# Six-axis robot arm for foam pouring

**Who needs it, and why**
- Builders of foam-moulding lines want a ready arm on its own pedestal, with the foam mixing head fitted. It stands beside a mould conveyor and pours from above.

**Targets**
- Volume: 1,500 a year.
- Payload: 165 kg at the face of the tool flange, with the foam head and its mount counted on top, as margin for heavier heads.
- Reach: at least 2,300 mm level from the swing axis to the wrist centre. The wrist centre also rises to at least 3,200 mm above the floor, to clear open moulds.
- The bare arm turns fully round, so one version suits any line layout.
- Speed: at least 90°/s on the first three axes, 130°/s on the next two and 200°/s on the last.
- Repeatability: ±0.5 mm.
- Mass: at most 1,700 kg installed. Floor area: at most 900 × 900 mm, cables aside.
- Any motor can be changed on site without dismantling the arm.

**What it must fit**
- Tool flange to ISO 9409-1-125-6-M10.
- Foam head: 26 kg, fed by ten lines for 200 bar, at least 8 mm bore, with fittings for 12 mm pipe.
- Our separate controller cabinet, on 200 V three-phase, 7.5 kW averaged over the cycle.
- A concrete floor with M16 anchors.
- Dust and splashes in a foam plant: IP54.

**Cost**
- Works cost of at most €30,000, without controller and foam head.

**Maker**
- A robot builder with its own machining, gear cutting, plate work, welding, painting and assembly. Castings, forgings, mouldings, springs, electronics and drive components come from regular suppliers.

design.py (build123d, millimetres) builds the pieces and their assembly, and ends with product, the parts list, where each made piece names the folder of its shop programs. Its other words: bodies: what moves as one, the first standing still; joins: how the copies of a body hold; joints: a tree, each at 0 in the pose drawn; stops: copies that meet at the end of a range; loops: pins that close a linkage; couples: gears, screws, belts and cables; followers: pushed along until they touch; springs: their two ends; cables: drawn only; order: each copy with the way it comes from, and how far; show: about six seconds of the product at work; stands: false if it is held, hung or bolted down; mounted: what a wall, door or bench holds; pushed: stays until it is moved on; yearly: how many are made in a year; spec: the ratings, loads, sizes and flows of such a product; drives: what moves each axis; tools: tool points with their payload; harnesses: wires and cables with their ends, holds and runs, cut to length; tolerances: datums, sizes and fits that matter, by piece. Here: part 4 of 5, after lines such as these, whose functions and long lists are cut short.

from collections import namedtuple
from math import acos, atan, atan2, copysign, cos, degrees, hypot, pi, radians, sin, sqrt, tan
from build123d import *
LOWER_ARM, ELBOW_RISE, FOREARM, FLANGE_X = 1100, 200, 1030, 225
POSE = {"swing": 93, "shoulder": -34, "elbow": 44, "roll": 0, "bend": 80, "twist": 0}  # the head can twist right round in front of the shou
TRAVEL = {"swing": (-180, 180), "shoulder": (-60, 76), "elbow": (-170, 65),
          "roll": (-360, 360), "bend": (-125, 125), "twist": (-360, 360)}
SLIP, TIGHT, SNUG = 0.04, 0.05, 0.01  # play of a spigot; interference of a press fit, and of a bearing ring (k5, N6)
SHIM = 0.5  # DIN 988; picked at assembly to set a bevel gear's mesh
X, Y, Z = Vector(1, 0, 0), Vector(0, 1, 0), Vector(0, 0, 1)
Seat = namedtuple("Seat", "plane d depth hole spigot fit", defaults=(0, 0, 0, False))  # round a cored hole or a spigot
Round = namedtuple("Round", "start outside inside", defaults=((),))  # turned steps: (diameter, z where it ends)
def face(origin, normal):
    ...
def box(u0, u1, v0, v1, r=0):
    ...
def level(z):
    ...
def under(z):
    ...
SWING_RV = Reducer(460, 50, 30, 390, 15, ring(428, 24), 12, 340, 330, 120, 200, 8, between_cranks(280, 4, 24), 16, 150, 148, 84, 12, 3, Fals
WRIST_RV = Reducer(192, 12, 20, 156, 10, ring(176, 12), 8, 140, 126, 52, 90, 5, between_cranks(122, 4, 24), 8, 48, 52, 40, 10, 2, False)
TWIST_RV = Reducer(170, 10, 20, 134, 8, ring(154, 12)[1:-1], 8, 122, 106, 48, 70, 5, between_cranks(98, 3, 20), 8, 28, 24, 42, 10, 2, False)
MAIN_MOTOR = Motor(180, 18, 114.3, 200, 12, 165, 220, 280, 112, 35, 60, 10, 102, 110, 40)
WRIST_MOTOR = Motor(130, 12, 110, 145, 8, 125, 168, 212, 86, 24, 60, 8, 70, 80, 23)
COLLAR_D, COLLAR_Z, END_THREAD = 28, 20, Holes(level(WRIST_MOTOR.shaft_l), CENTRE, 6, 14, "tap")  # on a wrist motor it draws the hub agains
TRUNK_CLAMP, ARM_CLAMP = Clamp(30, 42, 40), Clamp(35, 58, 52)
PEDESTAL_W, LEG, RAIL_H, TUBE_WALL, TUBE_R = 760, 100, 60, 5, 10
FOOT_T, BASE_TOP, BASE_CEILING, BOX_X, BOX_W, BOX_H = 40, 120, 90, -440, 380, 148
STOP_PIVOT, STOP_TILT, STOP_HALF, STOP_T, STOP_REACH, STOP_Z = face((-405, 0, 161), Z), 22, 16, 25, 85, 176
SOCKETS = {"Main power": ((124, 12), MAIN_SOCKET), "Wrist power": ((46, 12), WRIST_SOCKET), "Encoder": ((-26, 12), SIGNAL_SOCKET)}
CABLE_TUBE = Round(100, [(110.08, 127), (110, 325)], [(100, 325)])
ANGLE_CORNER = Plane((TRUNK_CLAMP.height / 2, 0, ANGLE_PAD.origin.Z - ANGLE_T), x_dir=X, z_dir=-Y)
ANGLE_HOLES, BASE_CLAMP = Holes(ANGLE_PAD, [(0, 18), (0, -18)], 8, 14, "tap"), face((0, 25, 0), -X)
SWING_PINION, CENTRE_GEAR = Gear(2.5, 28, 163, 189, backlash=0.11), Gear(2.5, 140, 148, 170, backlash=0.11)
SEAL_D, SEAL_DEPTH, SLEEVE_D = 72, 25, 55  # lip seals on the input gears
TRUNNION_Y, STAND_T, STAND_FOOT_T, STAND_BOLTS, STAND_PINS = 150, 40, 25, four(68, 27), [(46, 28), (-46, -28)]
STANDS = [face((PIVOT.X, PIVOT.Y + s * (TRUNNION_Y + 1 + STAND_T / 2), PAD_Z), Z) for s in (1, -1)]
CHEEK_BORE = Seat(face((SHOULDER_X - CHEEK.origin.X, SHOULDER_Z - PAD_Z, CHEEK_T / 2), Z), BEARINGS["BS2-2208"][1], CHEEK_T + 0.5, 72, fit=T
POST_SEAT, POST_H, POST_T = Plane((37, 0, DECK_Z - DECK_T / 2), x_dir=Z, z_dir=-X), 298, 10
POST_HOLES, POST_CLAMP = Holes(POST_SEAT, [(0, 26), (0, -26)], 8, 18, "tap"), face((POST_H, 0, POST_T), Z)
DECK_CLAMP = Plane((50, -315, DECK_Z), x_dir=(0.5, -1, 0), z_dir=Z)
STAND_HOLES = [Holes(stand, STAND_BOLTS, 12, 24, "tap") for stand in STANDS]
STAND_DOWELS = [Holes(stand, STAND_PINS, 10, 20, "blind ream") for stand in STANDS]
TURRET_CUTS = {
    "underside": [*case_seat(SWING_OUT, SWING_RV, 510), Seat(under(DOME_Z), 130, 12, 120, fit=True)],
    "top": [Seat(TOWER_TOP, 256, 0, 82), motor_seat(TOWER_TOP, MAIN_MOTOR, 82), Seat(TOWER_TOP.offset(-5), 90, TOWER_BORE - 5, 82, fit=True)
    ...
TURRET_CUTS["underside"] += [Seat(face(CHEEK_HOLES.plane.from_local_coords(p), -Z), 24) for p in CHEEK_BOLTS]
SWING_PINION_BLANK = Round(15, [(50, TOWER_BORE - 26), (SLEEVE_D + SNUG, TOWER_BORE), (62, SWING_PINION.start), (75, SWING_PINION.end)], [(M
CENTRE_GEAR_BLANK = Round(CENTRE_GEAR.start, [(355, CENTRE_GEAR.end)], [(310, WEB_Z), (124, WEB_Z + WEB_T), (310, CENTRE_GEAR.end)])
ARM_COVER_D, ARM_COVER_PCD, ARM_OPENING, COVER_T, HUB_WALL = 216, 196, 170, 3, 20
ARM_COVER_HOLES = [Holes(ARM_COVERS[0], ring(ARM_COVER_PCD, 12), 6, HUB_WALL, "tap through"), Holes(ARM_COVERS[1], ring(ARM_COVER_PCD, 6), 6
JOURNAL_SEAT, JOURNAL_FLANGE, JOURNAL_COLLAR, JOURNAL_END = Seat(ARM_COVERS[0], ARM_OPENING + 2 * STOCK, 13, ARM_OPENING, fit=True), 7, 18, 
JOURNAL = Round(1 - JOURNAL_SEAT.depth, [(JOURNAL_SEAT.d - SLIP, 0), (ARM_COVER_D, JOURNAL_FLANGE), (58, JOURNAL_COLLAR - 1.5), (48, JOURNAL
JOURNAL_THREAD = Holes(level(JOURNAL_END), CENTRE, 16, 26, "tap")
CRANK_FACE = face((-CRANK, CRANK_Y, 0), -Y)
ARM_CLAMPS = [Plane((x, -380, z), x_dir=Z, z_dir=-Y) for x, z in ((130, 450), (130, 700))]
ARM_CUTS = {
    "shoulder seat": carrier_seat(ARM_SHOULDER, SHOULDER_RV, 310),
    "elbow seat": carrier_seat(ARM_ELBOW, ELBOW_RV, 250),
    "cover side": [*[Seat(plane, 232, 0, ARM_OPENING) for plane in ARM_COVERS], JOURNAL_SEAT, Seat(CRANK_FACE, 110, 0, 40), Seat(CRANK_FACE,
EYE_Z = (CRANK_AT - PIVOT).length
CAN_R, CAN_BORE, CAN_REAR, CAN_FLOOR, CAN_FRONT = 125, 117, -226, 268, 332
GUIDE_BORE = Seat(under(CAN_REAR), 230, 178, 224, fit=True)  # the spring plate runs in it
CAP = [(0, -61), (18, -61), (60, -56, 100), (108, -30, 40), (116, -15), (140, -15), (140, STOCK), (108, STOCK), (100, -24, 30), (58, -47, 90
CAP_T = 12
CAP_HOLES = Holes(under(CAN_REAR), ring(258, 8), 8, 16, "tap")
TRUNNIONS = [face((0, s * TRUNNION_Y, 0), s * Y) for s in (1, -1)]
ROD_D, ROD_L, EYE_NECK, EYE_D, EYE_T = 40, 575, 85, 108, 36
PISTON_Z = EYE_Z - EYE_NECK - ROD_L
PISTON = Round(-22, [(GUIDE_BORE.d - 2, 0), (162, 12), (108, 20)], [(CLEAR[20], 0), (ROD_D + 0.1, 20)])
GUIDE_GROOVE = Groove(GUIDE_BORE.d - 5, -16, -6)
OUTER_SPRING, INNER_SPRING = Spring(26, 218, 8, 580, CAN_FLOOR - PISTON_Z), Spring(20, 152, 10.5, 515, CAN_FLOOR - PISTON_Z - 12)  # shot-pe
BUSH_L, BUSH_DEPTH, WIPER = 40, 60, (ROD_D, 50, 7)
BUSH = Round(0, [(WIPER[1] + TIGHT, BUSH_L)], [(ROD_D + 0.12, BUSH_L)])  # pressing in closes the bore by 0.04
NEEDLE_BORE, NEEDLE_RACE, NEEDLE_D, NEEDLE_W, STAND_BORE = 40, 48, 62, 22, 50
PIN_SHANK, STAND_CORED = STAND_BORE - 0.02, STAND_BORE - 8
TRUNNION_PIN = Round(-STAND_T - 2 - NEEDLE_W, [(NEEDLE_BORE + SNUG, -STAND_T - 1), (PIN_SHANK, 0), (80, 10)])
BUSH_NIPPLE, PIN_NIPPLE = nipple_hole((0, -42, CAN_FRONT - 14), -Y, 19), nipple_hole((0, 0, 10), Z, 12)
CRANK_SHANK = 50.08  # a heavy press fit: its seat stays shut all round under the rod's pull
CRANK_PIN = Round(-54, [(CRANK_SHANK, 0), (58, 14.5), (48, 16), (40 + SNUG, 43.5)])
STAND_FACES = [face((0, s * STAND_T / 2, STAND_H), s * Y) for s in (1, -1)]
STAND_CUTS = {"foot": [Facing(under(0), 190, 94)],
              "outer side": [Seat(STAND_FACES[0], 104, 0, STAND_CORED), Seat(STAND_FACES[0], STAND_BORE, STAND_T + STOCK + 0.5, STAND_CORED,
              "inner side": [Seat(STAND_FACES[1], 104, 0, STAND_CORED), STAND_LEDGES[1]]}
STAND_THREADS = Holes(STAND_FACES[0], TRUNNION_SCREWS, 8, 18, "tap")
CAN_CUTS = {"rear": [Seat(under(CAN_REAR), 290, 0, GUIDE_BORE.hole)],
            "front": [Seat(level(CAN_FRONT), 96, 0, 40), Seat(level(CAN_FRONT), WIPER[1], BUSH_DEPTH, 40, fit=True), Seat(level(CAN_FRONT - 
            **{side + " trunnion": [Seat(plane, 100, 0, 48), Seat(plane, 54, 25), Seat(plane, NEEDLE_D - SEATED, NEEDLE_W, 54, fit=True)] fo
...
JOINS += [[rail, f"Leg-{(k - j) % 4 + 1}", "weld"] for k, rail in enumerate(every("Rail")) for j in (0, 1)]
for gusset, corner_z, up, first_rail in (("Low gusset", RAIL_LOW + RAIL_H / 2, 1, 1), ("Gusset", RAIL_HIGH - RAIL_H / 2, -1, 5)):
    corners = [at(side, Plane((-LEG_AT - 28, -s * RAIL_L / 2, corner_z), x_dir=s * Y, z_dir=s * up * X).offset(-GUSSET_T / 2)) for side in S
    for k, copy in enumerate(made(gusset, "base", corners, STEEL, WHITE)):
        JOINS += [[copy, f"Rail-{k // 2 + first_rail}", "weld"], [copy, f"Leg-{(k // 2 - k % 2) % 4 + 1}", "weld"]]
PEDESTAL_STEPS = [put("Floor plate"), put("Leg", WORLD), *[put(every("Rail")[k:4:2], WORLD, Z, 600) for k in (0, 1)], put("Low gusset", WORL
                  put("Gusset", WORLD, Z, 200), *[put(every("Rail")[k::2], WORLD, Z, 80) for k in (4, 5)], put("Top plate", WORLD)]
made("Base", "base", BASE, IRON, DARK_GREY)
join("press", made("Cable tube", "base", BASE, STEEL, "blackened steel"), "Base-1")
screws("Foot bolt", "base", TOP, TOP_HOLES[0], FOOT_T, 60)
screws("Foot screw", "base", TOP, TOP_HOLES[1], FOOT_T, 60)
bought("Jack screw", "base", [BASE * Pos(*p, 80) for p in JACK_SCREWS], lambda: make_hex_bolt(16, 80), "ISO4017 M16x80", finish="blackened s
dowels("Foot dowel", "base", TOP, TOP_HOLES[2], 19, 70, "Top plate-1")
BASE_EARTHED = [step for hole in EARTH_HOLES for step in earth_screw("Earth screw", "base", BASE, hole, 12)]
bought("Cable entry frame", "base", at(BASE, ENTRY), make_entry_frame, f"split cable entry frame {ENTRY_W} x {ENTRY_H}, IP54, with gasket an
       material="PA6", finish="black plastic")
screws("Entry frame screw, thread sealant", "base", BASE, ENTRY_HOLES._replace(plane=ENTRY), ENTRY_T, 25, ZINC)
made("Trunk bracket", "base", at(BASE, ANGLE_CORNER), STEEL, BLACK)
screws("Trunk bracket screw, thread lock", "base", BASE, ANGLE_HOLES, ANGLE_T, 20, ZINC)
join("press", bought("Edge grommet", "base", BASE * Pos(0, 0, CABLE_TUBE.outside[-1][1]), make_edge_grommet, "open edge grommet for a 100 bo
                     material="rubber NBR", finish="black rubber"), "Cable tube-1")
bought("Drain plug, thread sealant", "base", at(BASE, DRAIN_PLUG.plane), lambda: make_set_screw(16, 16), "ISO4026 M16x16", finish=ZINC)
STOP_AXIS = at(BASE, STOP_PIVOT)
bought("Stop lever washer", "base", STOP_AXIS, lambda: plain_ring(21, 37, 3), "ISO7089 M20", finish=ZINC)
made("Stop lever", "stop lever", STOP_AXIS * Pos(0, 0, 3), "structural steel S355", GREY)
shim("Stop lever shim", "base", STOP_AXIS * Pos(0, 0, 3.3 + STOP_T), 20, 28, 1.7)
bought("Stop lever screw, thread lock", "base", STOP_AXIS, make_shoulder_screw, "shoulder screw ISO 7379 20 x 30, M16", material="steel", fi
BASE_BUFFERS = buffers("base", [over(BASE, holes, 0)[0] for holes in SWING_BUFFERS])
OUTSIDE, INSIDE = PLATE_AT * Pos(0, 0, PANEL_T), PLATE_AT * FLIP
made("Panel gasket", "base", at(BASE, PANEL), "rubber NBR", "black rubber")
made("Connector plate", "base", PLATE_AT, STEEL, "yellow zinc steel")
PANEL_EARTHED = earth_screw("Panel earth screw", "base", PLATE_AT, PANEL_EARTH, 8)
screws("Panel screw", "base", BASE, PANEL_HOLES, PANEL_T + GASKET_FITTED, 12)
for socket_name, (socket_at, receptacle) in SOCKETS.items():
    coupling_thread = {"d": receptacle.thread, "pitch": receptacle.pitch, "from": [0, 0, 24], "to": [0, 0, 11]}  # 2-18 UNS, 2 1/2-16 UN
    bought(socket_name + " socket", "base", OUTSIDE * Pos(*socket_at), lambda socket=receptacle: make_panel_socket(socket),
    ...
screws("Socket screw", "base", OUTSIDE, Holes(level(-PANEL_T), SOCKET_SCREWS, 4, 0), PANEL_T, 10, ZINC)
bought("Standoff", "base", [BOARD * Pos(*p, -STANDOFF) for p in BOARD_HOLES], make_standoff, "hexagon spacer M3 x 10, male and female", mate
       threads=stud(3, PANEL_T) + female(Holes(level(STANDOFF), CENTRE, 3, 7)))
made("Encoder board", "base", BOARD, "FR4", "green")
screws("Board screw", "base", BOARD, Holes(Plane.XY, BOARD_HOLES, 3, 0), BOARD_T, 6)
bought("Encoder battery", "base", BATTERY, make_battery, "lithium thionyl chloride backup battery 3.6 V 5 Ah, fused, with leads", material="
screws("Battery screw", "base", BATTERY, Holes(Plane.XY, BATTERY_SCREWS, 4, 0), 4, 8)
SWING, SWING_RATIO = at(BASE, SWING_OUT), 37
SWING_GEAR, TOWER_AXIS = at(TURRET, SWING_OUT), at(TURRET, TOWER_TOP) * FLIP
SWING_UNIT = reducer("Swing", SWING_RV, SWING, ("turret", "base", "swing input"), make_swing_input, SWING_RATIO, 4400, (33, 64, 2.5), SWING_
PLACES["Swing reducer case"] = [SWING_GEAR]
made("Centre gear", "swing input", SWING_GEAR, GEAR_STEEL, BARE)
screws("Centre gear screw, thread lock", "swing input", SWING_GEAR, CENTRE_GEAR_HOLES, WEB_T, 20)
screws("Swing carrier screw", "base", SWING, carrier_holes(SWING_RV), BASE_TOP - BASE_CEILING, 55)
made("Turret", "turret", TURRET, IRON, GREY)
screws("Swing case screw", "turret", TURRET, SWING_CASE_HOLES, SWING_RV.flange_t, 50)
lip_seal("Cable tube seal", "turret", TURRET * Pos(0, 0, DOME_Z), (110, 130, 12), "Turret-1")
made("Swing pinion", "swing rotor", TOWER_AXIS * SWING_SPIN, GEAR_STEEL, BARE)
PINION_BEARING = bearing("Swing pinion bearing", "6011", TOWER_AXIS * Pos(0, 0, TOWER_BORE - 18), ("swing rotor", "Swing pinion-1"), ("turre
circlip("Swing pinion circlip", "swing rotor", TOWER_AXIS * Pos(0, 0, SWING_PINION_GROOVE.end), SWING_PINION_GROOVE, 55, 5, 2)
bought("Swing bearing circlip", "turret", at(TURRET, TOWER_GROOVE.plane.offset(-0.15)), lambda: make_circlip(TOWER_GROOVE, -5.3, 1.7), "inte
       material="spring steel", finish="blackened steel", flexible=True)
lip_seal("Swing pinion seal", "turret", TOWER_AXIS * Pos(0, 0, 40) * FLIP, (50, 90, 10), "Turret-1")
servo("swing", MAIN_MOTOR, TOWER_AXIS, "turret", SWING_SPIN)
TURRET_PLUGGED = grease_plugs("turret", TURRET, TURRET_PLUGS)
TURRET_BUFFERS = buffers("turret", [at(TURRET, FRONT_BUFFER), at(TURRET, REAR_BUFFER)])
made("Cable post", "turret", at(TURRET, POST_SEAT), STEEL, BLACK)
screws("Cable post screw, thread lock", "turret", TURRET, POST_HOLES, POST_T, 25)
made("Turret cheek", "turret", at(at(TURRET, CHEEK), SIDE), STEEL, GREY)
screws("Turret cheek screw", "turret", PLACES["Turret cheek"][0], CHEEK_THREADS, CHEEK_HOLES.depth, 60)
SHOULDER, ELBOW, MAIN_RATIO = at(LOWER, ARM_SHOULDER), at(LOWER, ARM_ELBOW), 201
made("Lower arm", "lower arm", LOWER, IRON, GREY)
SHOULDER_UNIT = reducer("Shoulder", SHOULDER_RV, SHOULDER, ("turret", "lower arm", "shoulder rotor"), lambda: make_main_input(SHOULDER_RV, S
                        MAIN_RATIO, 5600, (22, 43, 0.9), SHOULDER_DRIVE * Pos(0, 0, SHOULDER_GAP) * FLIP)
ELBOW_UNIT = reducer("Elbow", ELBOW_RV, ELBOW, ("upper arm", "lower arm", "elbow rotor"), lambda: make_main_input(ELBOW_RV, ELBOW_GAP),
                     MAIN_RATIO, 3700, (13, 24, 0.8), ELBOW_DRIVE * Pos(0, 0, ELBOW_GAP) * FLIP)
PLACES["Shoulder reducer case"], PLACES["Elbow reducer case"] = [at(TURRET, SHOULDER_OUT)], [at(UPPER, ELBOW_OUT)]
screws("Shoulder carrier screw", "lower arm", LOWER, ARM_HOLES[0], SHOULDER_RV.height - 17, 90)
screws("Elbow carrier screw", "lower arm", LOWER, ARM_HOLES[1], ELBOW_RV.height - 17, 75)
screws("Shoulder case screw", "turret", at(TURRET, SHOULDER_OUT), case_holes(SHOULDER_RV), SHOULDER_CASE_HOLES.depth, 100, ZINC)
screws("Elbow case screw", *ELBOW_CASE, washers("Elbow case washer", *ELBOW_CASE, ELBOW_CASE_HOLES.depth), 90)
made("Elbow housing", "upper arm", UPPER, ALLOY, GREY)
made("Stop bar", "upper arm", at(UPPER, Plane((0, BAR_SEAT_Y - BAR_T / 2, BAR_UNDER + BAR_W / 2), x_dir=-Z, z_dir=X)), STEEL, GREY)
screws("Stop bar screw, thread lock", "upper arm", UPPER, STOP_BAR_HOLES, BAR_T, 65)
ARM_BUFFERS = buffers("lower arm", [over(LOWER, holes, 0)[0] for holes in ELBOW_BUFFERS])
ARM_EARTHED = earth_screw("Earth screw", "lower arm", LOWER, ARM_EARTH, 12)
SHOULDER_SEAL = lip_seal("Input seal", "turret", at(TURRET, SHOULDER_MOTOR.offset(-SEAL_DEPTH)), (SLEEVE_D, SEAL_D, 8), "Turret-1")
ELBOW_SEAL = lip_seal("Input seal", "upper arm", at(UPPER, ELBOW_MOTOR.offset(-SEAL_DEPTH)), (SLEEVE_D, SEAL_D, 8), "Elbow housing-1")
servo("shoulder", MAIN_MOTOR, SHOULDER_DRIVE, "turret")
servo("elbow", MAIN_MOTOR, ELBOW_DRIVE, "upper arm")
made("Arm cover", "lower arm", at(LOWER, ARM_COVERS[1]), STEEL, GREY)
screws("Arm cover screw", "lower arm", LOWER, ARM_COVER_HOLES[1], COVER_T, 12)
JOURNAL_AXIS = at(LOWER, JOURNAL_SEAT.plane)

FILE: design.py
made("Shoulder journal", "lower arm", JOURNAL_AXIS, "steel C45", "blackened steel")
screws("Journal flange screw, thread lock", "lower arm", LOWER, ARM_COVER_HOLES[0], COVER_T, 12)
# The outer ring floats in the cheek: the reducer alone holds the arm along its axis.
CHEEK_BEARING = bearing("Shoulder support bearing", "BS2-2208", JOURNAL_AXIS * Pos(0, 0, JOURNAL_COLLAR), ("lower arm", "Shoulder journal-1"), ("turret", None),
                        "sealed spherical roller bearing")
bought("Journal washer", "lower arm", at(JOURNAL_AXIS, JOURNAL_THREAD.plane.offset(0.5)), lambda: plain_ring(17, 50, 3), "wide washer DIN 9021 M16", material="steel", finish=ZINC)
screws("Journal end screw, thread lock", "lower arm", JOURNAL_AXIS, JOURNAL_THREAD, 3.5, 25)
ELBOW_PLUGGED = grease_plugs("upper arm", UPPER, ELBOW_PLUGS)
bought("Filler plug, thread sealant", "upper arm", at(UPPER, FILLER.plane), lambda: make_set_screw(20, 16), "ISO4026 M20x16", finish="blackened steel")

# ---------------------------------------------------------------- balancer: two springs, 150 N/mm; 13 kN upright, 34 kN and 5.8 kN m at full forward lean
made("Balancer housing", "balancer", BALANCER, IRON, GREY)
made("Balancer cap", "balancer", BALANCER * Pos(0, 0, CAN_REAR), IRON, GREY)
screws("Balancer cap screw", "balancer", BALANCER, CAP_HOLES, CAP_T, 25)
bought("Jack hole plug, thread sealant", "balancer", BALANCER * Pos(0, 0, CAN_REAR + CAP[0][1]) * FLIP, lambda: make_set_screw(20, 20), "ISO4026 M20x20", finish=ZINC)
join("press", made("Bush", "balancer", BALANCER * Pos(0, 0, CAN_FRONT - BUSH_DEPTH), "phosphor bronze", "bronze"), "Balancer housing-1")
join("press", bought("Rod wiper", "balancer", BALANCER * Pos(0, 0, CAN_FRONT) * FLIP, lambda: make_lip_seal(*WIPER), "metal-cased rod wiper seal {} x {} x {}".format(*WIPER),
                     material="rubber NBR", finish="black rubber"), "Balancer housing-1")
BUSH_GREASED = grease_nipple("balancer", BALANCER, BUSH_NIPPLE)
ROD, ROD_EYE = BALANCER * Pos(0, 0, PISTON_Z), at(BALANCER, face((0, 0, EYE_Z), -Y))
made("Balancer spring", "balancer", ROD, "spring steel", "black paint")
INNER_SEAT = BALANCER * Pos(0, 0, CAN_FLOOR - INNER_SPRING.fitted)
made("Inner spring", "balancer", INNER_SEAT, "spring steel", "black paint")
made("Balancer rod", "balancer rod", ROD, "hardened shaft steel", "chrome")
made("Spring plate", "balancer rod", ROD, "steel C45", "blackened steel")
bought("Guide ring", "balancer rod", ROD * Pos(0, 0, GUIDE_GROOVE.start + 0.15), lambda: revolved(box(GUIDE_GROOVE.d / 2, GUIDE_BORE.d / 2 - 0.04, 0, 9.7), arc=357),
       "split piston guide ring, bronze-filled PTFE, 230 x 225 x 9.7", material="PTFE", finish="#6b5a3e plastic", flexible=True)
screws("Spring plate screw, thread lock", "balancer rod", ROD, ROD_THREADS[0], -PISTON.start, 60)
# The eye is tightened on the rod to 120 kN before the springs go in, so the stud feels a quarter of their swing.
bought("Rod stud, thread lock", "balancer rod", ROD * Pos(0, 0, ROD_L + 28), lambda: revolved(box(0, 10, -70, 0)), "stud bolt DIN 976 M20x70, grade 10.9",
       material="steel", finish="blackened steel", threads=stud(20, 70))
made("Rod eye", "balancer rod", ROD_EYE, IRON, GREY)
CRANK_AXIS = at(LOWER, CRANK_FACE)
join("press", made("Crank pin", "lower arm", CRANK_AXIS, SHAFT_STEEL, "blackened steel"), "Lower arm-1")
EYE_BEARING = bearing("Rod eye bearing", "BS2-2208", ROD_EYE * Pos(0, 0, -14), ("lower arm", "Crank pin-1"), ("balancer rod", "Rod eye-1"), "sealed spherical roller bearing")
bought("Crank washer", "lower arm", at(CRANK_AXIS, CRANK_THREAD.plane.offset(0.5)), lambda: plain_ring(17, 50, 3), "wide washer DIN 9021 M16", material="steel", finish="zinc steel")
screws("Crank screw, thread lock", "lower arm", CRANK_AXIS, CRANK_THREAD, 3.5, 25)
STAND_PLACES = [at(TURRET, stand) * Rot(0, 0, 180 * k) for k, stand in enumerate(STANDS)]
made("Balancer stand", "turret", STAND_PLACES, IRON, GREY)
made("Trunnion pin", "turret", [at(place, STAND_FACES[0]) for place in STAND_PLACES], SHAFT_STEEL, "blackened steel")
PINS_GREASED = [grease_nipple("turret", place, PIN_NIPPLE) for place in PLACES["Trunnion pin"]]
TRUNNION_BEARINGS, TRUNNION_PINS = [], []
for pin_side, trunnion_face, pin in zip(("left", "right"), TRUNNIONS, every("Trunnion pin")):
    needle_place = at(BALANCER, trunnion_face.offset(-NEEDLE_W))
    race = bought("Trunnion bearing inner ring", "turret", needle_place, make_needle_race,
                  f"inner ring IR {NEEDLE_BORE} x {NEEDLE_RACE} x {NEEDLE_W} for a needle roller bearing, hardened and ground", material="steel", finish=BARE, grams=92)
    needles = bought("Trunnion bearing outer ring", "balancer", needle_place, make_needle_bearing,
                     f"needle roller bearing with outer seal RNA4908, {NEEDLE_RACE} x {NEEDLE_D} x {NEEDLE_W}", material="steel", finish=BARE, grams=140)
    TRUNNION_BEARINGS.append(put(join("press", needles, "Balancer housing-1"), needle_place))
    TRUNNION_PINS.append(group(pin_side + " trunnion pin", put([pin]), put(join("press", race, pin), needle_place, -Z, 30)))
for stand_place, stand_holes, stand_dowels in zip(STAND_PLACES, STAND_HOLES, STAND_DOWELS):
    screws("Stand screw", "turret", TURRET, stand_holes, STAND_FOOT_T, 45)
    dowels("Stand dowel", "turret", TURRET, stand_dowels, 15, 32, "Turret-1")
    screws("Trunnion screw", "turret", stand_place, STAND_THREADS, 10, 25)

# ---------------------------------------------------------------- wrist drives at the elbow
FORE, MOTOR_PLATE = at(UPPER, FORE_AXIS), at(UPPER, PLATE_SEAT)
made("Roll wheel", "roll shaft", FORE, GEAR_STEEL, BARE)
made("Bend wheel", "bend shaft", FORE, GEAR_STEEL, BARE)
ROLL_BEARINGS = [bearing("Roll wheel bearing", "6914 C3", FORE * Pos(0, 0, GEAR_ROOM + z), ("roll shaft", "Roll wheel-1"), ("upper arm", "Elbow housing-1")) for z in (16, 0)]

ROLL_RETAINED = [step for place in over(UPPER, BEARING_SCREW_HOLES, 0) for step in end_screw("upper arm", place)]
circlip("Roll wheel circlip", "roll shaft", FORE * Pos(0, 0, ROLL_WHEEL_GROOVE.start) * FLIP, ROLL_WHEEL_GROOVE, 70, 6.6, 2.5)
# The rear bearing locates the bend wheel; the retainer's screws draw its outer ring home. The front one floats.
BEND_BEARINGS = [bearing("Bend wheel bearing", "6909 C3", FORE * Pos(0, 0, ROLL_WHEEL.start), ("bend shaft", "Bend wheel-1"), ("roll shaft", "Roll wheel-1")),
                 bearing("Bend wheel front bearing", "6808", FORE * Pos(0, 0, 226), ("bend shaft", "Bend wheel-1"), ("roll shaft", None))]
circlip("Bend wheel circlip", "bend shaft", FORE * Pos(0, 0, BEND_WHEEL_GROOVE.start) * FLIP, BEND_WHEEL_GROOVE, 45, 4.7, 1.75)
made("Bearing retainer", "roll shaft", at(FORE, RETAINER_THREADS.plane), STEEL, BARE)
screws("Retainer screw, thread lock", "roll shaft", FORE, RETAINER_THREADS, RETAINER[2], 12)
lip_seal("Coupling seal", "bend shaft", FORE * Pos(0, 0, BEND_WHEEL.start), COUPLING_SEAL, "Bend wheel-1")
made("Motor plate", "upper arm", MOTOR_PLATE, ALLOY, GREY)
screws("Motor plate screw", "upper arm", UPPER, PLATE_HOLES, PLATE_T, 40)
dowels("Motor plate dowel", "upper arm", UPPER, PLATE_DOWELS, 11, 24, "Elbow housing-1")
WRIST_MOTOR_UNITS = []
for wrist_axis, (u, v) in WRIST_MOTORS.items():
    motor_place = FORE * Pos(-u, v, PLATE_X - PLATE_T) * Rot(0, 0, 90)
    motor_spin = Rot(0, 0, -90) if wrist_axis == "twist" else meshed(FORE, ROLL_WHEEL.teeth, motor_place, MOTOR_PINION.teeth)
    servo(wrist_axis, WRIST_MOTOR, motor_place, "upper arm", motor_spin)
    rotor, shaft_axis = wrist_axis + " rotor", motor_place * motor_spin
    if wrist_axis == "twist":
        on_shaft = made("Twist coupling", rotor, FORE, SHAFT_STEEL, BARE)
        on_shaft += screws("Coupling screw, thread lock", rotor, shaft_axis, END_THREAD, COUPLING_HOLE.depth + 1, 70)
    else:
        hub = shaft_axis * Pos(0, 0, PINION_Z)
        on_shaft = made("Motor pinion", rotor, hub * FLIP if wrist_axis == "bend" else hub, GEAR_STEEL, BARE)
        on_shaft += made("Pinion cap", rotor, hub * Pos(0, 0, PINION_HALF), "steel C45", BARE)
        on_shaft += screws("Pinion screw, thread lock", rotor, shaft_axis, END_THREAD, PINION_Z + PINION_HALF + CAP_FLANGE_T - WRIST_MOTOR.shaft_l, 35)
    WRIST_MOTOR_UNITS.append(group(wrist_axis + " motor", put(MOTORS[wrist_axis]["parts"]), *[put([copy], FORE, Z, 80) for copy in on_shaft]))
join("glue", made("Roll tube", "roll shaft", FORE, SHAFT_STEEL, BARE), "Roll wheel-1")
join("glue", made("Bend tube", "bend shaft", FORE, SHAFT_STEEL, BARE), "Bend wheel-1")
made("Twist tube", "twist rotor", FORE, SHAFT_STEEL, BARE)
join("press", made("Tube guide", "twist rotor", [FORE * Pos(0, 0, z) for z in TUBE_GUIDES], "acetal (POM)", "white plastic"), "Twist tube-1")
made("Forearm", "upper arm", FORE, ALLOY, GREY)
screws("Forearm screw", "upper arm", UPPER, FOREARM_HOLES, washers("Forearm washer", "upper arm", UPPER, FOREARM_HOLES, FOREARM_FLANGE_T), 45, ZINC)
lip_seal("Roll input seal", "upper arm", at(FORE, ROLL_SEAL) * FLIP, (ROLL_TUBE[0], 80, 8), "Forearm-1")
FOREARM_PLUGGED = grease_plugs("upper arm", FORE, FOREARM_PLUGS)

# ---------------------------------------------------------------- wrist
ROLL_RATIO, WRIST_RATIO = 66, 41
ROLL, BEND, TWIST = at(WRIST, ROLL_OUT), at(HAND, BEND_OUT), at(HAND, TWIST_OUT)
ROLL_UNIT = reducer("Roll", WRIST_RV, ROLL, ("upper arm", "wrist", "roll shaft"), make_roll_input, ROLL_RATIO, 950, (3.2, 5.3, 0.9))
screws("Roll case screw", "upper arm", FORE, ROLL_CASE_HOLES, WRIST_RV.flange_t, 35)
made("Wrist housing", "wrist", WRIST, IRON, GREY)
screws("Roll carrier screw", "wrist", ROLL, carrier_holes(WRIST_RV), NECK_FLANGE_T, 25)
WRIST_PLUGGED = grease_plugs("wrist", WRIST, WRIST_PLUGS)
NECK_AXIS = at(WRIST, face((0, 0, 0), -X))
made("Bend bevel pinion", "bend shaft", NECK_AXIS, GEAR_STEEL, BARE)
NECK_BEARINGS = [bearing("Neck bearing", "6009", NECK_AXIS * Pos(0, 0, z), ("bend shaft", "Bend bevel pinion-1"), ("wrist", None))
                 for z in (NECK_SHOULDER, NECK_SLEEVE.outside[0][1])]
shim("Pinion shim", "bend shaft", NECK_AXIS * Pos(0, 0, NECK_SHOULDER - SHIM), 45, 55)
made("Neck sleeve", "wrist", NECK_AXIS, STEEL, BARE)
shim("Neck shim", "wrist", NECK_AXIS * Pos(0, 0, NECK_RING.start - SHIM), 60, 75)
made("Neck ring", "wrist", NECK_AXIS, STEEL, BARE)
made("Twist shaft", "twist rotor", NECK_AXIS, SHAFT_STEEL, BARE)
TWIST_BEARINGS = [bearing("Twist shaft bearing", "6903 C3", NECK_AXIS * Pos(0, 0, THRUST_Z), ("twist rotor", "Twist shaft-1"), ("bend shaft", "Bend bevel pinion-1")),
                  bearing("Twist shaft rear bearing", "6803", NECK_AXIS * Pos(0, 0, 105), ("twist rotor", "Twist shaft-1"), ("bend shaft", None))]
circlip("Twist shaft circlip", "bend shaft", at(NECK_AXIS, THRUST_GROOVE.plane), THRUST_GROOVE, 30, -3, 1.2)
made("Twist spacer", "twist rotor", NECK_AXIS, "steel C45", BARE)
CROWN_AXIS, CROSS_AXIS, SIDE_AXIS = at(WRIST, face((0, 0, 0), -Y)), at(WRIST, face((0, 0, 0), Y)), at(HAND, face((0, SIDE_Y, 0), X))
CROWN_AXIS *= meshed(NECK_AXIS, BEND_PINION.teeth, CROWN_AXIS, BEND_CROWN.teeth)
CROSS_AXIS *= meshed(NECK_AXIS, MITRE.teeth, CROSS_AXIS, MITRE.teeth)
CROSS_END = CROSS_AXIS * Pos(0, 0, SIDE_Y) * FLIP
SIDE_AXIS *= meshed(CROSS_END, MITRE.teeth, SIDE_AXIS, MITRE.teeth)
TWIST_INPUT = TWIST * meshed(SIDE_AXIS, TWIST_PINION.teeth, TWIST, TWIST_WHEEL.teeth)
BEND_UNIT = reducer("Bend", WRIST_RV, BEND, ("wrist", "hand", "bend input"), lambda: make_keyed_input(WRIST_RV, CROWN_BORE, 65, 76.5), WRIST_RATIO, 950, (3.2, 5.3, 0.5),
                    CROWN_AXIS * Pos(0, 0, -BEND_OUT.origin.Y) * FLIP, [input_thread(76.5)])
PLACES["Bend reducer case"] = [at(WRIST, BEND_OUT)]
screws("Bend case screw", "wrist", WRIST, BEND_CASE_HOLES, WRIST_RV.flange_t, 30)
made("Bend crown gear", "bend input", CROWN_AXIS, GEAR_STEEL, BARE)
CROWN_FIXED = end_screw("bend input", at(CROWN_AXIS, under(CROWN_KEYWAY.start)), HUB_WASHER)
made("Cross shaft", "cross shaft", CROSS_AXIS, SHAFT_STEEL, BARE)
CROSS_BEARING = bearing("Cross shaft bearing", "3003", CROSS_AXIS * Pos(0, 0, CROSS_SHOULDER), ("cross shaft", None), ("wrist", "Wrist housing-1"), "sealed double-row ball bearing")
circlip("Cross shaft circlip", "wrist", at(WRIST, CROSS_GROOVE.plane.offset(-0.1)), CROSS_GROOVE, 35, -3.4, 1.5)
CROSS_SHIMS = shim("Cross shaft shim", "cross shaft", [end * Pos(0, 0, MITRE_BACK) for end in (CROSS_AXIS, CROSS_END)], 17, 24, CROSS_SHOULDER - MITRE_BACK)
MITRE_SHIMS = [put(shim("Mitre shim", body, place * Pos(0, 0, MITRE_BACK), GEAR_BORE, 21), place, -Z, 20) for body, place in (("twist rotor", NECK_AXIS), ("side shaft", SIDE_AXIS))]
made("Side shaft", "side shaft", SIDE_AXIS, SHAFT_STEEL, BARE)
made("Bend housing", "hand", HAND, IRON, GREY)
BEND_PLUGGED = grease_plugs("hand", HAND, BEND_PLUGS)
SIDE_BEARINGS = [bearing("Side shaft bearing", "6203", SIDE_AXIS * Pos(0, 0, z), ("side shaft", "Side shaft-1"), ("hand", None)) for z in SIDE_BEARING_Z]
circlip("Circlip", "hand", at(HAND, SIDE_GROOVE.plane), SIDE_GROOVE, 40, -3.9, 1.75)
SUPPORT_BEARING = bearing("Bend support bearing", "6814", at(WRIST, face((0, SUPPORT_Y, 0), Y)), ("wrist", None), ("hand", "Bend housing-1"))
lip_seal("Bend joint seal", "hand", at(HAND, SEAL_FACE.offset(-BEND_SEAL[2])), BEND_SEAL, "Bend housing-1")
SHAFT_KEYS = {shaft: put(keys(body, place, shaft, shaft.capitalize() + " shaft-1"), place, X, 10)
              for shaft, body, place in (("twist", "twist rotor", NECK_AXIS), ("cross", "cross shaft", CROSS_AXIS), ("side", "side shaft", SIDE_AXIS))}
MITRES = [[put(made("Mitre gear", body, place, GEAR_STEEL, BARE), place, -Z, 14), *end_screw(body, at(place, under(MITRE_FRONT)))]
          for body, place in (("twist rotor", NECK_AXIS), ("cross shaft", CROSS_AXIS), ("cross shaft", CROSS_END), ("side shaft", SIDE_AXIS))]
made("Twist pinion", "side shaft", SIDE_AXIS, GEAR_STEEL, BARE)
TWIST_PINION_FIXED = end_screw("side shaft", at(SIDE_AXIS, level(TWIST_PINION.end)))
made("Wrist cheek", "hand", BEND, IRON, GREY)
screws("Bend carrier screw", "hand", BEND, carrier_holes(WRIST_RV), WRIST_CHEEK_T - 8, 20)
screws("Wrist cheek screw", "hand", HAND, WRIST_CHEEK_HOLES, WRIST_CHEEK_T - 7, 30)
dowels("Wrist cheek dowel", "hand", HAND, WRIST_CHEEK_DOWELS, 16, 32, "Bend housing-1")
made("Wrist cover", "hand", at(HAND, WRIST_COVER), STEEL, GREY)
screws("Wrist cover screw", "hand", HAND, WRIST_COVER_HOLES, COVER_T, 12, ZINC)
made("Twist adapter", "hand", at(HAND, BRIDGE_SEAT), "aluminium 6061-T6", GREY)
TWIST_PLUGGED = grease_plugs("hand", at(HAND, BRIDGE_SEAT), ADAPTER_PLUGS)
dowels("Adapter dowel", "hand", HAND, ADAPTER_DOWELS, 11, 20, "Bend housing-1")
TWIST_UNIT = reducer("Twist", TWIST_RV, TWIST, ("hand", "tool", "twist input"), lambda: make_keyed_input(TWIST_RV, TWIST_BORE, TWIST_WHEEL.start, TWIST_WHEEL.end - 0.5),
                     WRIST_RATIO, 500, (2.4, 3.4, 0.2), TWIST_INPUT, [input_thread(TWIST_WHEEL.end - 0.5)])
made("Twist wheel", "twist input", TWIST_INPUT, GEAR_STEEL, BARE)
TWIST_WHEEL_FIXED = end_screw("twist input", at(TWIST_INPUT, level(TWIST_WHEEL.end)), HUB_WASHER)
screws("Twist case screw", "hand", HAND, TWIST_CASE_HOLES, ADAPTER_T + TWIST_RV.flange_t, 70)
made("Tool flange", "tool", TOOL, SHAFT_STEEL, "zinc steel")
screws("Tool flange screw", "tool", TWIST, carrier_holes(TWIST_RV), 11, 20)

# ---------------------------------------------------------------- mixing head and hose gear
made("Tool plate", "tool", TOOL, STEEL, "blackened steel")
screws("Tool screw, thread lock", "tool", TOOL, TOOL_HOLES, 5.5, 20)
dowels("Tool dowel", "tool", TOOL, TOOL_PIN, 10, 20, "Tool flange-1")
made("Column flange", "tool", at(TOOL, COLUMN_HOLES.plane), STEEL, "white paint")
join("weld", made("Tool column", "tool", TOOL, STEEL, "white paint"), "Column flange-1")
screws("Column screw", "tool", TOOL, COLUMN_HOLES, COLUMN_FLANGE_T, 25)
MIXING_HEAD = "high-pressure polyurethane mixing head, L type, hydraulic"
bought("Mixing head", "tool", TOOL, make_mixing_head, MIXING_HEAD, material="steel", finish=BARE, grams=17000, threads=female(HEAD_HOLES))
bought("Mixing head cylinder", "tool", TOOL, make_head_cylinder, MIXING_HEAD, material="steel", finish="blackened steel", grams=9000)
screws("Mixing head screw, thread lock", "tool", TOOL, HEAD_HOLES, TUBE_WALL, 20)
TRAY_AT = at(UPPER, TRAY_SEAT)
made("Hose tray", "upper arm", TRAY_AT, STEEL, WHITE)
screws("Tray screw, thread lock", "upper arm", UPPER, TRAY_HOLES, TRAY_T, 25)
PIPES = [TRAY_AT * Pos(16 if k % 2 else -9, y, TRAY_T + BAR_H) for k, y in enumerate(PIPE_LANES)]  # staggered for the spanner
made("Feed pipe", "upper arm", PIPES, STEEL, "zinc steel")
bought("Pipe clamp", "upper arm", [TRAY_AT * Pos(x, 0, TRAY_T) * half for half in (Pos(), Pos(0, 0, 2 * BAR_H) * FLIP) for x in BAR_X], make_pipe_clamp,
       "multi-line pipe clamp half, 10 x 12", material="PP", finish="black plastic")
screws("Pipe clamp screw, thread lock", "upper arm", TRAY_AT, BAR_HOLES, 2 * BAR_H, 40)
join("clamp", every("Feed pipe"), "Pipe clamp-3")
FITTINGS = []
for fitting_body, spots, hosts in (("upper arm", [at(pipe, PIPE_ENDS[0]) for pipe in PIPES], every("Feed pipe")),
                                   ("upper arm", [at(pipe, PIPE_ENDS[1]) for pipe in PIPES], every("Feed pipe")),
                                   ("tool", [at(TOOL, face(port, -Z)) for port in HEAD_PORTS], ["Mixing head cylinder-1"] * HOSES)):
    row = bought("Hose fitting", fitting_body, spots, make_hose_fitting, "cutting-ring hose fitting 12L", material="steel", finish="brass", grams=170)
    JOINS += [[fitting, host, "crimp"] for fitting, host in zip(row, hosts)]  # the nut makes a ring bite into the pipe
    FITTINGS.append(put(row, spots[0], Z, 30))
CLAMPS = {"base": cable_clamp("Trunk clamp", "base", at(BASE, ANGLE_CORNER), BASE_CLAMP, TRUNK_CLAMP),
          "axis": cable_clamp("Trunk clamp", "turret", at(TURRET, POST_SEAT), POST_CLAMP, TRUNK_CLAMP),
          "deck": cable_clamp("Arm clamp", "turret", TURRET, DECK_CLAMP, ARM_CLAMP), "arm low": cable_clamp("Arm clamp", "lower arm", LOWER, ARM_CLAMPS[0], ARM_CLAMP),
          "arm high": cable_clamp("Arm clamp", "lower arm", LOWER, ARM_CLAMPS[1], ARM_CLAMP), "tray": cable_clamp("Arm clamp", "upper arm", TRAY_AT, TRAY_CLAMP, ARM_CLAMP)}
CLIP = at(UPPER, CLIP_HOLE.plane)
CLAMPS["elbow side"] = (bought("Cable clip", "upper arm", CLIP, make_cable_clip, f"rubber-lined cable clip DIN 3016, {CLIP_BORE} x {CLIP_W}", material="steel", finish="black rubber", grams=12),
                        screws("Cable clip screw, thread lock", "upper arm", UPPER, CLIP_HOLE, CLIP_FOOT_T, 12), CLIP,
                        {"by": "Cable clip-1", "at": point(CLIP, CLIP_REACH, 0, CLIP_BORE / 2 + CLIP_WALL), "along": way(CLIP, Y)})


def put_clamps(*names):
    return [put(copies, CLAMPS[name][2], Z, 70) for name in names for copies in CLAMPS[name][:2]]


# ================================================================ order of assembly
ORDER = [
    put("Base"), put("Cable tube", BASE), put("Drain plug, thread sealant", BASE, X), *put_each(BASE_BUFFERS, 20),
    put("Stop lever washer", BASE), put("Stop lever", BASE), put("Stop lever shim", BASE), put("Stop lever screw, thread lock", BASE),
    group("swing reducer", *SWING_UNIT, put("Centre gear", BASE), put("Centre gear screw, thread lock", BASE)),
    group("swing pinion", put("Swing pinion"), put(PINION_BEARING, BASE, Z, 150), put("Swing pinion circlip", BASE, Z, 120)),
    # The stands' dowels are pressed into the bare casting, with an anvil under its deck.
    group("turret", put("Turret"), put("Stand dowel", TURRET),
          put("Cable tube seal", BASE, -Z, 130), put("@swing pinion", BASE, Z, 200), put("Swing bearing circlip", BASE, Z, 150), put("Swing pinion seal", BASE),
          put(TURRET_PLUGGED[:2], BASE, Z, 20), put(TURRET_PLUGGED[2:], TURRET, Y, 20), *MOTORS["swing"]["steps"],
          put("@swing reducer", BASE, -Z, 120), put("Swing case screw", BASE, -Z, 90)),
    put("@turret", BASE, Z, 230), put("Swing carrier screw", BASE, -Z, 160),
    put("Edge grommet", BASE), put("Cable post", TURRET, -X, 30), put("Cable post screw, thread lock", TURRET, -X, 30), *put_each(TURRET_BUFFERS),
    group("shoulder reducer", *SHOULDER_UNIT), group("elbow reducer", *ELBOW_UNIT),
    group("journal", put("Shoulder journal"), put(CHEEK_BEARING, LOWER, -Y), put("Journal washer", LOWER, -Y), put("Journal end screw, thread lock", LOWER, -Y)),
    group("lower arm", put("Lower arm"), put("Crank pin", LOWER, -Y), *put_each(ARM_BUFFERS), put("@shoulder reducer", LOWER, Y, 100), put("Shoulder carrier screw", LOWER, Y, 130),
          put("@elbow reducer", LOWER, Y), put("Elbow carrier screw", LOWER, Y, 110), put("Arm cover", LOWER, -Y, 120), put("Arm cover screw", LOWER, -Y),
          put("@journal", LOWER, -Y), put("Journal flange screw, thread lock", LOWER, -Y)),

    put("@lower arm", TURRET, -Y, 160), put("Shoulder case screw", TURRET, Y, 140), put(SHOULDER_SEAL, TURRET, Y), *geared_motor("shoulder"),
    # The cheek finds its place on the bearing, and is screwed down before the balancer is hung.
    put("Turret cheek", TURRET, -Y), put("Turret cheek screw", TURRET, -Z, 80), *put_clamps("deck"),
    group("rod eye", put("Rod eye"), put(EYE_BEARING, ROD_EYE)),
    group("rod", put("Balancer rod"), put("Rod stud, thread lock", BALANCER), put("@rod eye", BALANCER)),
    group("spring plate", put("Spring plate"), put("Guide ring", BALANCER, -Z, 20)),
    # The balancer is closed in a press, with a spanner on the rod's flats. The jack screw holds the rod out until both ends are pinned, and its hole is plugged last.
    group("balancer", put("Balancer housing"), put("Bush", BALANCER, Z, 70), put("Rod wiper", BALANCER), BUSH_GREASED, *TRUNNION_BEARINGS, put("@rod", BALANCER, Z, 500),
          put("Balancer spring", BALANCER, -Z, 500), put("Inner spring", BALANCER, -Z, 500), put("@spring plate", BALANCER, -Z, 130),
          put("Spring plate screw, thread lock", BALANCER, -Z, 140), put("Balancer cap", BALANCER, -Z), put("Balancer cap screw", BALANCER, -Z)),
    put(["Balancer stand-1"], TURRET), put(every("Stand screw")[:4], TURRET, Z, 320),
    put("@balancer", TURRET, -Y), put("Crank washer", LOWER, -Y), put("Crank screw, thread lock", LOWER, -Y),
    put(["Balancer stand-2"], TURRET, Z, 30), put(every("Stand screw")[4:], TURRET, Z, 70),
    *TRUNNION_PINS, put("@left trunnion pin", TURRET, Y, 70), put(every("Trunnion screw")[:4], TURRET, Y),
    put("@right trunnion pin", TURRET, -Y, 70), put(every("Trunnion screw")[4:], TURRET, -Y),
    *PINS_GREASED, put("Jack hole plug, thread sealant", BALANCER, -Z),
    group("bend wheel", put("Bend wheel"), put("Coupling seal", FORE, -Z), put("Bearing retainer", FORE, Z, 110), put(BEND_BEARINGS[0], FORE), put("Bend wheel circlip", FORE),
          put(BEND_BEARINGS[1], FORE)),
    group("wheels", put("Roll wheel"), put("@bend wheel", FORE, -Z), put("Retainer screw, thread lock", FORE, -Z)),
    group("roll reducer", *ROLL_UNIT), group("twist tube", put("Twist tube"), put(["Tube guide-1"], FORE, -Z, 100), put(["Tube guide-2"], FORE, Z, 170)),
    group("upper arm", put("Elbow housing"), put(ELBOW_PLUGGED[:2], FORE), put(ELBOW_PLUGGED[2:] + every("Filler plug, thread sealant"), UPPER, Y), put("Motor plate dowel", FORE, -Z),
          *[put(rings, FORE, -Z, 100) for rings in ROLL_BEARINGS], *ROLL_RETAINED, put("@wheels", FORE, -Z, 140), put("Roll wheel circlip", FORE, Z, 100),
          put("Bend tube", FORE, Z, 860), put("Roll tube", FORE, Z, 830), put("Forearm", FORE, Z, 760),
          *put_round("Forearm washer", FORE, 10), *put_round("Forearm screw", FORE, 55),
          put(FOREARM_PLUGGED[:1], FORE, Y), put(FOREARM_PLUGGED[1:], FORE, -Y), put("Roll input seal", FORE, Z, 190),
          put("@roll reducer", FORE, Z, 190), put("Roll case screw", FORE)),
    put("@upper arm", UPPER, Y, 150), put("Elbow case washer", UPPER, Y, 100), put("Elbow case screw", UPPER, Y, 100),
    put("Stop bar", UPPER, -Y), put("Stop bar screw, thread lock", UPPER, -Y, 70), put("Motor plate", FORE, -Z), put("Motor plate screw", FORE, -Z), put("@twist tube", FORE, Z, 790),
    # Each wrist motor goes in, and comes out again, with its pinion or coupling.
    *WRIST_MOTOR_UNITS, *[step for axis in WRIST_MOTORS for step in (put(f"@{axis} motor", FORE, -Z, 130), MOTORS[axis]["steps"][1])],
    put(ELBOW_SEAL, UPPER, Y), *geared_motor("elbow"),
    group("twist shaft", put("Twist shaft"), put(TWIST_BEARINGS[0], NECK_AXIS, -Z), put(TWIST_BEARINGS[1], NECK_AXIS)),
    group("neck shafts", put("Bend bevel pinion"), *[put(rings, NECK_AXIS, Z, 140) for rings in ("Pinion shim", NECK_BEARINGS[0], "Neck sleeve", NECK_BEARINGS[1])],
          put("@twist shaft", NECK_AXIS, -Z, 130), put("Twist shaft circlip", NECK_AXIS, -Z), put("Twist spacer", NECK_AXIS, -Z), MITRE_SHIMS[0], SHAFT_KEYS["twist"], *MITRES[0]),
    group("cross shaft", put("Cross shaft"), SHAFT_KEYS["cross"] | {"put": SHAFT_KEYS["cross"]["put"][:1]}, *MITRES[1], put(CROSS_SHIMS[:1], WRIST, Y)),
    group("bend reducer", *BEND_UNIT, put("Bend crown gear", WRIST, Y), *CROWN_FIXED),
    group("wrist housing", put("Wrist housing"), put(CROSS_BEARING, WRIST, Y), put("Cross shaft circlip", WRIST, Y), put("@cross shaft", WRIST, -Y, 150), put("@neck shafts", NECK_AXIS, Z, 210),
          put("Neck shim", NECK_AXIS), put("Neck ring", NECK_AXIS), put(CROSS_SHIMS[1:], WRIST, Y), put(SHAFT_KEYS["cross"]["put"][1:], WRIST, Y), *MITRES[2],
          put(WRIST_PLUGGED[:1], WRIST), put(WRIST_PLUGGED[1:], WRIST, -Z)),
    put("@wrist housing", FORE, Z, 100), *put_round("Roll carrier screw", FORE, 28), put("@bend reducer", WRIST, -Y), put("Bend case screw", WRIST, -Y),
    group("side shaft", put("Side shaft"), put(SIDE_BEARINGS[0], SIDE_AXIS, -Z), put(SIDE_BEARINGS[1], SIDE_AXIS), MITRE_SHIMS[1], SHAFT_KEYS["side"]),
    group("bend housing", put("Bend housing"), put("@side shaft", SIDE_AXIS, Z, 130), put("Circlip", SIDE_AXIS), put("Twist pinion", SIDE_AXIS), *TWIST_PINION_FIXED,
          *MITRES[3], put(SUPPORT_BEARING, HAND, -Y), put("Bend joint seal", HAND, -Y), put("Adapter dowel", TOOL), put("Wrist cheek dowel", HAND, -Y), *put_each(BEND_PLUGGED)),
    put("@bend housing", HAND, Y, 200), put("Wrist cheek", HAND, -Y), put("Bend carrier screw", HAND, -Y), put("Wrist cheek screw", HAND, -Y),
    put("Wrist cover", HAND, Y), put("Wrist cover screw", HAND, Y),
    group("twist reducer", *TWIST_UNIT, put("Twist adapter", TWIST, Z, 70), put("Twist wheel", TWIST), *TWIST_WHEEL_FIXED),
    put("@twist reducer", TOOL), put("Twist case screw", TOOL, Z, 90), put("Tool flange", TOOL), put("Tool flange screw", TOOL),
    put(TWIST_PLUGGED[:1], HAND), put(TWIST_PLUGGED[1:], HAND, -Z),
    put("Hose tray", UPPER), put("Tray screw, thread lock", UPPER),
    # The harness is a finished part with both power sockets on it. Its motor plugs go in through the panel opening and the bulkhead, and up the swing axis.
    put("Panel gasket", OUTSIDE), *BASE_EARTHED, *ARM_EARTHED, put("Cable entry frame", BASE, X, 30), put("Entry frame screw, thread sealant", BASE, X, 30),
    group("trunk bracket", put("Trunk bracket"), *put_clamps("base")), put("@trunk bracket", BASE, -Z, 130), put("Trunk bracket screw, thread lock", BASE, -Z, 110),
    *put_clamps("axis", "arm low", "arm high", "tray", "elbow side"),
    group("panel", put("Connector plate"), put([name + " socket-1" for name in SOCKETS], INSIDE), put("Socket screw", OUTSIDE), put("Standoff", INSIDE), put("Encoder board", INSIDE),
          put("Board screw", INSIDE), *PANEL_EARTHED, put("Encoder battery", INSIDE), put("Battery screw", INSIDE)),
    put("@panel", OUTSIDE), put("Panel screw", OUTSIDE),
    group("pedestal", *PEDESTAL_STEPS, put("Foot dowel", WORLD)),
    put("@pedestal", WORLD, -Z, 100), put("Jack screw", WORLD), *put_round("Foot bolt", BASE, 115), *put_round("Foot screw", BASE, 115),
    put([name + " plug-1" for name in SOCKETS], OUTSIDE),
    put("Tool dowel", TOOL), put("Tool plate", TOOL), put("Tool screw, thread lock", TOOL),
    group("column", put("Column flange"), put("Tool column", TOOL)), put("@column", TOOL), put("Column screw", TOOL),
    put(every("Mixing head", "Mixing head cylinder"), TOOL, Z, 190), put("Mixing head screw, thread lock", TOOL, X),
    put(every("Pipe clamp")[:2], UPPER), put("Feed pipe", UPPER), put(every("Pipe clamp")[2:], UPPER), put("Pipe clamp screw, thread lock", UPPER), *FITTINGS]


def sized(d, band, *on_axis):
    return {"at": list(on_axis), "d": d, "size": band}


def fits(*features, **more):
    return {"general": "ISO 2768-mK", "features": list(features), **more}


def seats(cuts, position):
    """Each fitting bore and spigot of a casting: bored seats H6, milled registers H8 and h8, all placed within this zone."""
    return [sized(cut.spigot or cut.d, "h8" if cut.spigot else "H6" if cut.d <= 100 else "H8", *point(cut.plane.location, z=-0.6 * cut.depth)) | {"position": position}
            for side in cuts.values() for cut in side if isinstance(cut, Seat) and cut.fit]


def steps(blank, band, *diameters):
    """These diameters of a turned piece."""
    return [sized(2 * r0, band, 0, 0, (z0 + z1) / 2) for contour in (contours(blank) if isinstance(blank, Round) else blank)
            for (r0, z0), (r1, z1) in zip(contour, contour[1:]) if r0 == r1 and 2 * r0 in diameters]


def placed(band, *on_face):
    return {"at": list(on_face), "place": band}


def spacer(blank, *features):
    """Its length counts, from one end face to the other."""
    r = (blank.outside[0][0] + blank.inside[0][0]) / 4
    return fits(placed(0.05, r, 0, blank.outside[0][1]), *features, datums=[[r, 0, blank.start]])


SEAL_LAND = {"ra": 0.4}
TOLERANCES = {
    "Base": fits(sized(SWING_RV.recess - SLIP, "h8", 0, 0, BASE_TOP + 3), sized(110, [-0.02, 0.02], 0, 0, 112)),
    "Cable tube": fits(sized(CABLE_TUBE.outside[0][0], [-0.015, 0.015], 0, 0, 112)),
    **{name: fits(*seats(cuts, position)) for name, cuts, position in (
        ("Turret", TURRET_CUTS, 0.09), ("Lower arm", ARM_CUTS, 0.15), ("Balancer housing", CAN_CUTS | {"guide": [GUIDE_BORE]}, 0.1), ("Balancer stand", STAND_CUTS, 0.1),
        ("Rod eye", EYE_CUTS, 0.1), ("Elbow housing", ELBOW_CUTS, 0.08), ("Motor plate", {"bores": PLATE_BORES}, 0.05), ("Forearm", FOREARM_CUTS, 0.1),
        ("Bend housing", BEND_CUTS, 0.05), ("Wrist cheek", {"spigot": WRIST_CHEEK_CUTS}, 0.05), ("Twist adapter", {"register": ADAPTER_CUTS}, 0.05),
        ("Turret cheek", {"bore": [CHEEK_BORE]}, 0.1))},
    "Wrist housing": fits(*seats(WRIST_CUTS, 0.05), sized(BOSS_D, "h7", 0, SUPPORT_Y + 5, 0) | {"position": 0.05}, sized(BEND_SEAL[0], "h8", 0, SEAL_Y + 4, 0) | {"ra": 0.8},
                          placed(0.05, -NECK_SHOULDER, 0, 35)),
    "Crank pin": fits(*steps(CRANK_PIN, [-0.01, 0.01], CRANK_SHANK), *steps(CRANK_PIN, "js6", 40 + SNUG)),
    "Shoulder journal": fits(*steps(JOURNAL, "js6", JOURNAL_SEAT.d - SLIP, 40 + SNUG)),
    "Bush": fits(*steps(BUSH, [-0.01, 0.01], WIPER[1] + TIGHT), *steps(BUSH, "H7", ROD_D + 0.12)),
    "Trunnion pin": fits(*steps(TRUNNION_PIN, "js5", NEEDLE_BORE + SNUG), *steps(TRUNNION_PIN, "js6", PIN_SHANK)),
    "Swing pinion": fits(*steps(SWING_PINION_BLANK, "js5", SLEEVE_D + SNUG), *steps(SWING_PINION_BLANK, "H7", MAIN_MOTOR.shaft)),
    "Centre gear": fits(*steps(CENTRE_GEAR_BLANK, "H7", 124)),
    "Roll wheel": fits(*steps(ROLL_WHEEL_BLANK, "js5", 70 + SNUG), *steps(ROLL_WHEEL_BLANK, "JS6", 68 - SNUG), *steps(ROLL_WHEEL_BLANK, "H6", 52)),
    "Bend wheel": fits(*steps(BEND_WHEEL_BLANK, "js5", 45 + SNUG, 40 + SNUG), *steps(BEND_WHEEL_BLANK, "H8", COUPLING_SEAL[1])),
    "Twist coupling": fits(*steps(COUPLING, "H7", WRIST_MOTOR.shaft), steps(COUPLING, "h8", COUPLING_SEAL[0])[0] | SEAL_LAND),
    "Tube guide": fits(*steps(TUBE_GUIDE, "JS9", TUBE_GUIDE.inside[0][0])),
    **{name: fits(*steps(blank, "H7", bore)) for name, blank, bore in (
        ("Motor pinion", MOTOR_PINION_BLANK, WRIST_MOTOR.shaft), ("Mitre gear", MITRE_BLANK, GEAR_BORE), ("Bend crown gear", BEND_CROWN_BLANK, CROWN_BORE),
        ("Twist pinion", plain_blank(TWIST_PINION), GEAR_BORE), ("Twist wheel", plain_blank(TWIST_WHEEL, TWIST_BORE), TWIST_BORE))},
    "Neck sleeve": spacer(NECK_SLEEVE, *steps(NECK_SLEEVE, "js10", NECK_RING_D)), "Neck ring": spacer(NECK_RING, *steps(NECK_RING, "js10", NECK_RING_D)),
    "Twist spacer": spacer(TWIST_SPACER, *steps(TWIST_SPACER, "H9", TWIST_SPACER.inside[0][0])),
    "Bend bevel pinion": fits(*steps(BEND_PINION_BLANK, "js5", 45 + SNUG), *steps(BEND_PINION_BLANK, "JS6", 30 - SNUG), *steps(BEND_PINION_BLANK, "H6", 26)),
    **{name: fits(*steps(blank, band, seat), *steps(blank, "js6", GEAR_SEAT)) for name, blank, band, seat in (
        ("Twist shaft", TWIST_SHAFT, "js5", 17 + SNUG), ("Cross shaft", CROSS_SHAFT, "h6", 17), ("Side shaft", SIDE_SHAFT, "js5", 17 + SNUG))},
    "Tool flange": fits(sized(10, "H7", *TOOL_PIN.points[0], FLANGE_X - 5) | {"position": 0.03}, *steps(TOOL_FLANGE, "H7", TOOL_PILOT),
                        *steps(TOOL_FLANGE, "h8", TOOL_FLANGE_D, TWIST_RV.recess - SLIP), datums=[[72, 0, FLANGE_X], [0, TOOL_PILOT / 2, FLANGE_X - 3]]),
    "Tool plate": fits(*steps(TOOL_PLATE, "h7", TOOL_PILOT - SLIP)),
    # The stands are dowelled with a setting bar through both bores.
    "together": [["Elbow housing", "Motor plate"], ["Bend housing", "Twist adapter"], ["Bend housing", "Wrist cheek"], ["Base", "Top plate"], ["Turret", "Balancer stand"]]}


# ================================================================ motion
def hinge(name, on, moves, place):
    joint = {"name": name, "type": "hinge", "on": on, "moves": moves, "at": point(place), "axis": way(place)}
    return joint | ({"range": [end - POSE[name] for end in TRAVEL[name]]} if name in TRAVEL else {})


JOINTS = [hinge("swing", "base", "turret", SWING), hinge("shoulder", "turret", "lower arm", SHOULDER), hinge("elbow", "lower arm", "upper arm", ELBOW),
          hinge("roll", "upper arm", "wrist", ROLL * FLIP), hinge("bend", "wrist", "hand", at(WRIST, face((0, 0, 0), Y))), hinge("twist", "hand", "tool", TOOL * Pos(0, 0, FLANGE_X)),
          hinge("swing stop", "base", "stop lever", STOP_AXIS) | {"range": [-STOP_TILT, STOP_TILT]},
          hinge("balancer swing", "turret", "balancer", at(BALANCER, face((0, 0, 0), Y))) | {"range": [-32, 5]},
          {"name": "balancer stroke", "type": "slide", "on": "balancer", "moves": "balancer rod", "at": point(ROD), "axis": way(ROD), "range": [-49, 92]}]
COUPLES = []


def geared(body, on, place, drive, ratio, between, **kind):
    JOINTS.append(hinge(body, on, body, place))
    COUPLES.append({"follows": body, "drive": drive, "ratio": ratio, "between": between, **kind})


def reduced(body, on, place, axis, ratio):
    geared(body, on, place, axis.lower(), ratio, [f"{axis} reducer input gear-1", f"{axis} reducer carrier-1"], unit=True)


ELBOW_STAGE = -ROLL_WHEEL.teeth / MOTOR_PINION.teeth
reduced("swing input", "turret", SWING, "Swing", SWING_RATIO)
geared("swing rotor", "turret", TOWER_AXIS, "swing input", CENTRE_GEAR.teeth / SWING_PINION.teeth, ["Swing pinion-1", "Centre gear-1"])
reduced("shoulder rotor", "turret", SHOULDER, "Shoulder", MAIN_RATIO)
reduced("elbow rotor", "upper arm", ELBOW, "Elbow", -MAIN_RATIO)
reduced("roll shaft", "upper arm", ROLL * FLIP, "Roll", ROLL_RATIO)
geared("roll rotor", "upper arm", MOTORS["roll"]["place"], "roll shaft", ELBOW_STAGE, ["Motor pinion-1", "Roll wheel-1"])
reduced("bend input", "wrist", BEND, "Bend", WRIST_RATIO)
geared("bend shaft", "wrist", ROLL * FLIP, "bend input", -BEND_CROWN.teeth / BEND_PINION.teeth, ["Bend bevel pinion-1", "Bend crown gear-1"])
reduced("twist input", "hand", TWIST * FLIP, "Twist", WRIST_RATIO)
geared("side shaft", "hand", SIDE_AXIS, "twist input", -TWIST_WHEEL.teeth / TWIST_PINION.teeth, ["Twist pinion-1", "Twist wheel-1"])
geared("cross shaft", "hand", CROSS_AXIS, "side shaft", 1, ["Mitre gear-3", "Mitre gear-4"])
# The wrist drives are coupled: the controller adds 1.8 turns of the bend motor for each turn of roll,
# and one turn of the twist motor for each turn of roll or bend.
geared("bend rotor", "upper arm", MOTORS["bend"]["place"], "bend shaft", ELBOW_STAGE, ["Motor pinion-2", "Bend wheel-1"])
geared("twist rotor", "upper arm", MOTORS["twist"]["place"], "cross shaft", 1, ["Mitre gear-1", "Mitre gear-2"])
# Rated and peak torque in N m, and degrees a second.
RATINGS = {"swing": (4400, 11000, 110), "shoulder": (5600, 14000, 110), "elbow": (3700, 9300, 110),
           "roll": (950, 2300, 175), "bend": (950, 2300, 150), "twist": (500, 1250, 240)}
DRIVES = [{"joint": axis, "by": MOTORS[axis]["parts"][:2], "rated": rated, "peak": peak, "speed": speed, "brake": True} for axis, (rated, peak, speed) in RATINGS.items()]
DRIVES[4]["with"], DRIVES[5]["with"] = "roll", "bend"  # the twist motor turns with roll as well


def pour(swing, shoulder, elbow, seconds, roll=0, twist=0):
    """A move that keeps the nozzle pointing down."""
    return {"move": {"swing": swing, "shoulder": shoulder, "elbow": elbow, "roll": roll, "bend": -shoulder - elbow, "twist": twist}, "seconds": seconds}


SHOW = [pour(-75, 45, -20, 1.5), pour(-80, 70, -57, 1, 12, 30), pour(-106, 70, -57, 1, -12, -30), pour(-111, 45, -20, 1), pour(0, 0, 0, 1.8)]


# ================================================================ wiring
# The controller stands in a cabinet of its own, with the six servo amplifiers, the brake outputs and the stop button that cuts them.
# Rail 200 V three-phase, from the amplifiers: socket 1 to the swing, shoulder and elbow motors (42 A rated, 29 A at the worst held load, 38 A for a 2 s lift; 10 mm2);
#   socket 2 to the roll, bend and twist motors (17 A rated, 12 A at the rated wrist moment; 2.5 mm2).
# Earth: through both sockets to each motor; from a contact of its own in socket 1 to a screw in the base,
#   and from two more screws there to the lower arm and to the zinc-plated connector plate, which carries the sockets' shells.
# Screens (FG): from each encoder through the board to socket 3, and through the board's spacers to the earthed plate.
# Rail 24 V, from the brake outputs: one pair with each motor's power wires (1 A).
# Rail 5 V, 1 A, from the encoder inputs: socket 3, through the fuse on the encoder board, to each encoder with its RS-485 pair.
# Rail 3.6 V, from the battery in the base: through a diode on the encoder board to each encoder's turn counter.
# Motors and brakes have loose, fine-stranded PTFE wires, which bear the twist in the swing axis, in closed sleeves and, up the arm, in corrugated conduit.
# The trunk is clamped untwisted with the swing at zero: it twists 290 degrees a metre at most, and stands free between two clamps on the axis.
# Its sleeve is potted where it passes the entry frame, so that no water creeps between the wires.
POWER_CORES = [("U", "brown"), ("V", "black"), ("W", "grey"), ("PE", "green-yellow"), ("BRAKE+", "red"), ("BRAKE-", "blue")]
SIGNAL_COLOURS = ["red", "black", "orange", "brown", "blue", "white", "green"]
INLET_NETS = ["+5V_IN", "GND"] + [f"ENC{n}_{line}" for n in range(1, 7) for line in "AB"] + ["FG"]


def encoder_nets(n):
    return ["+5V", "GND", "VBAT", "GND", f"ENC{n}_A", f"ENC{n}_B", "FG"]
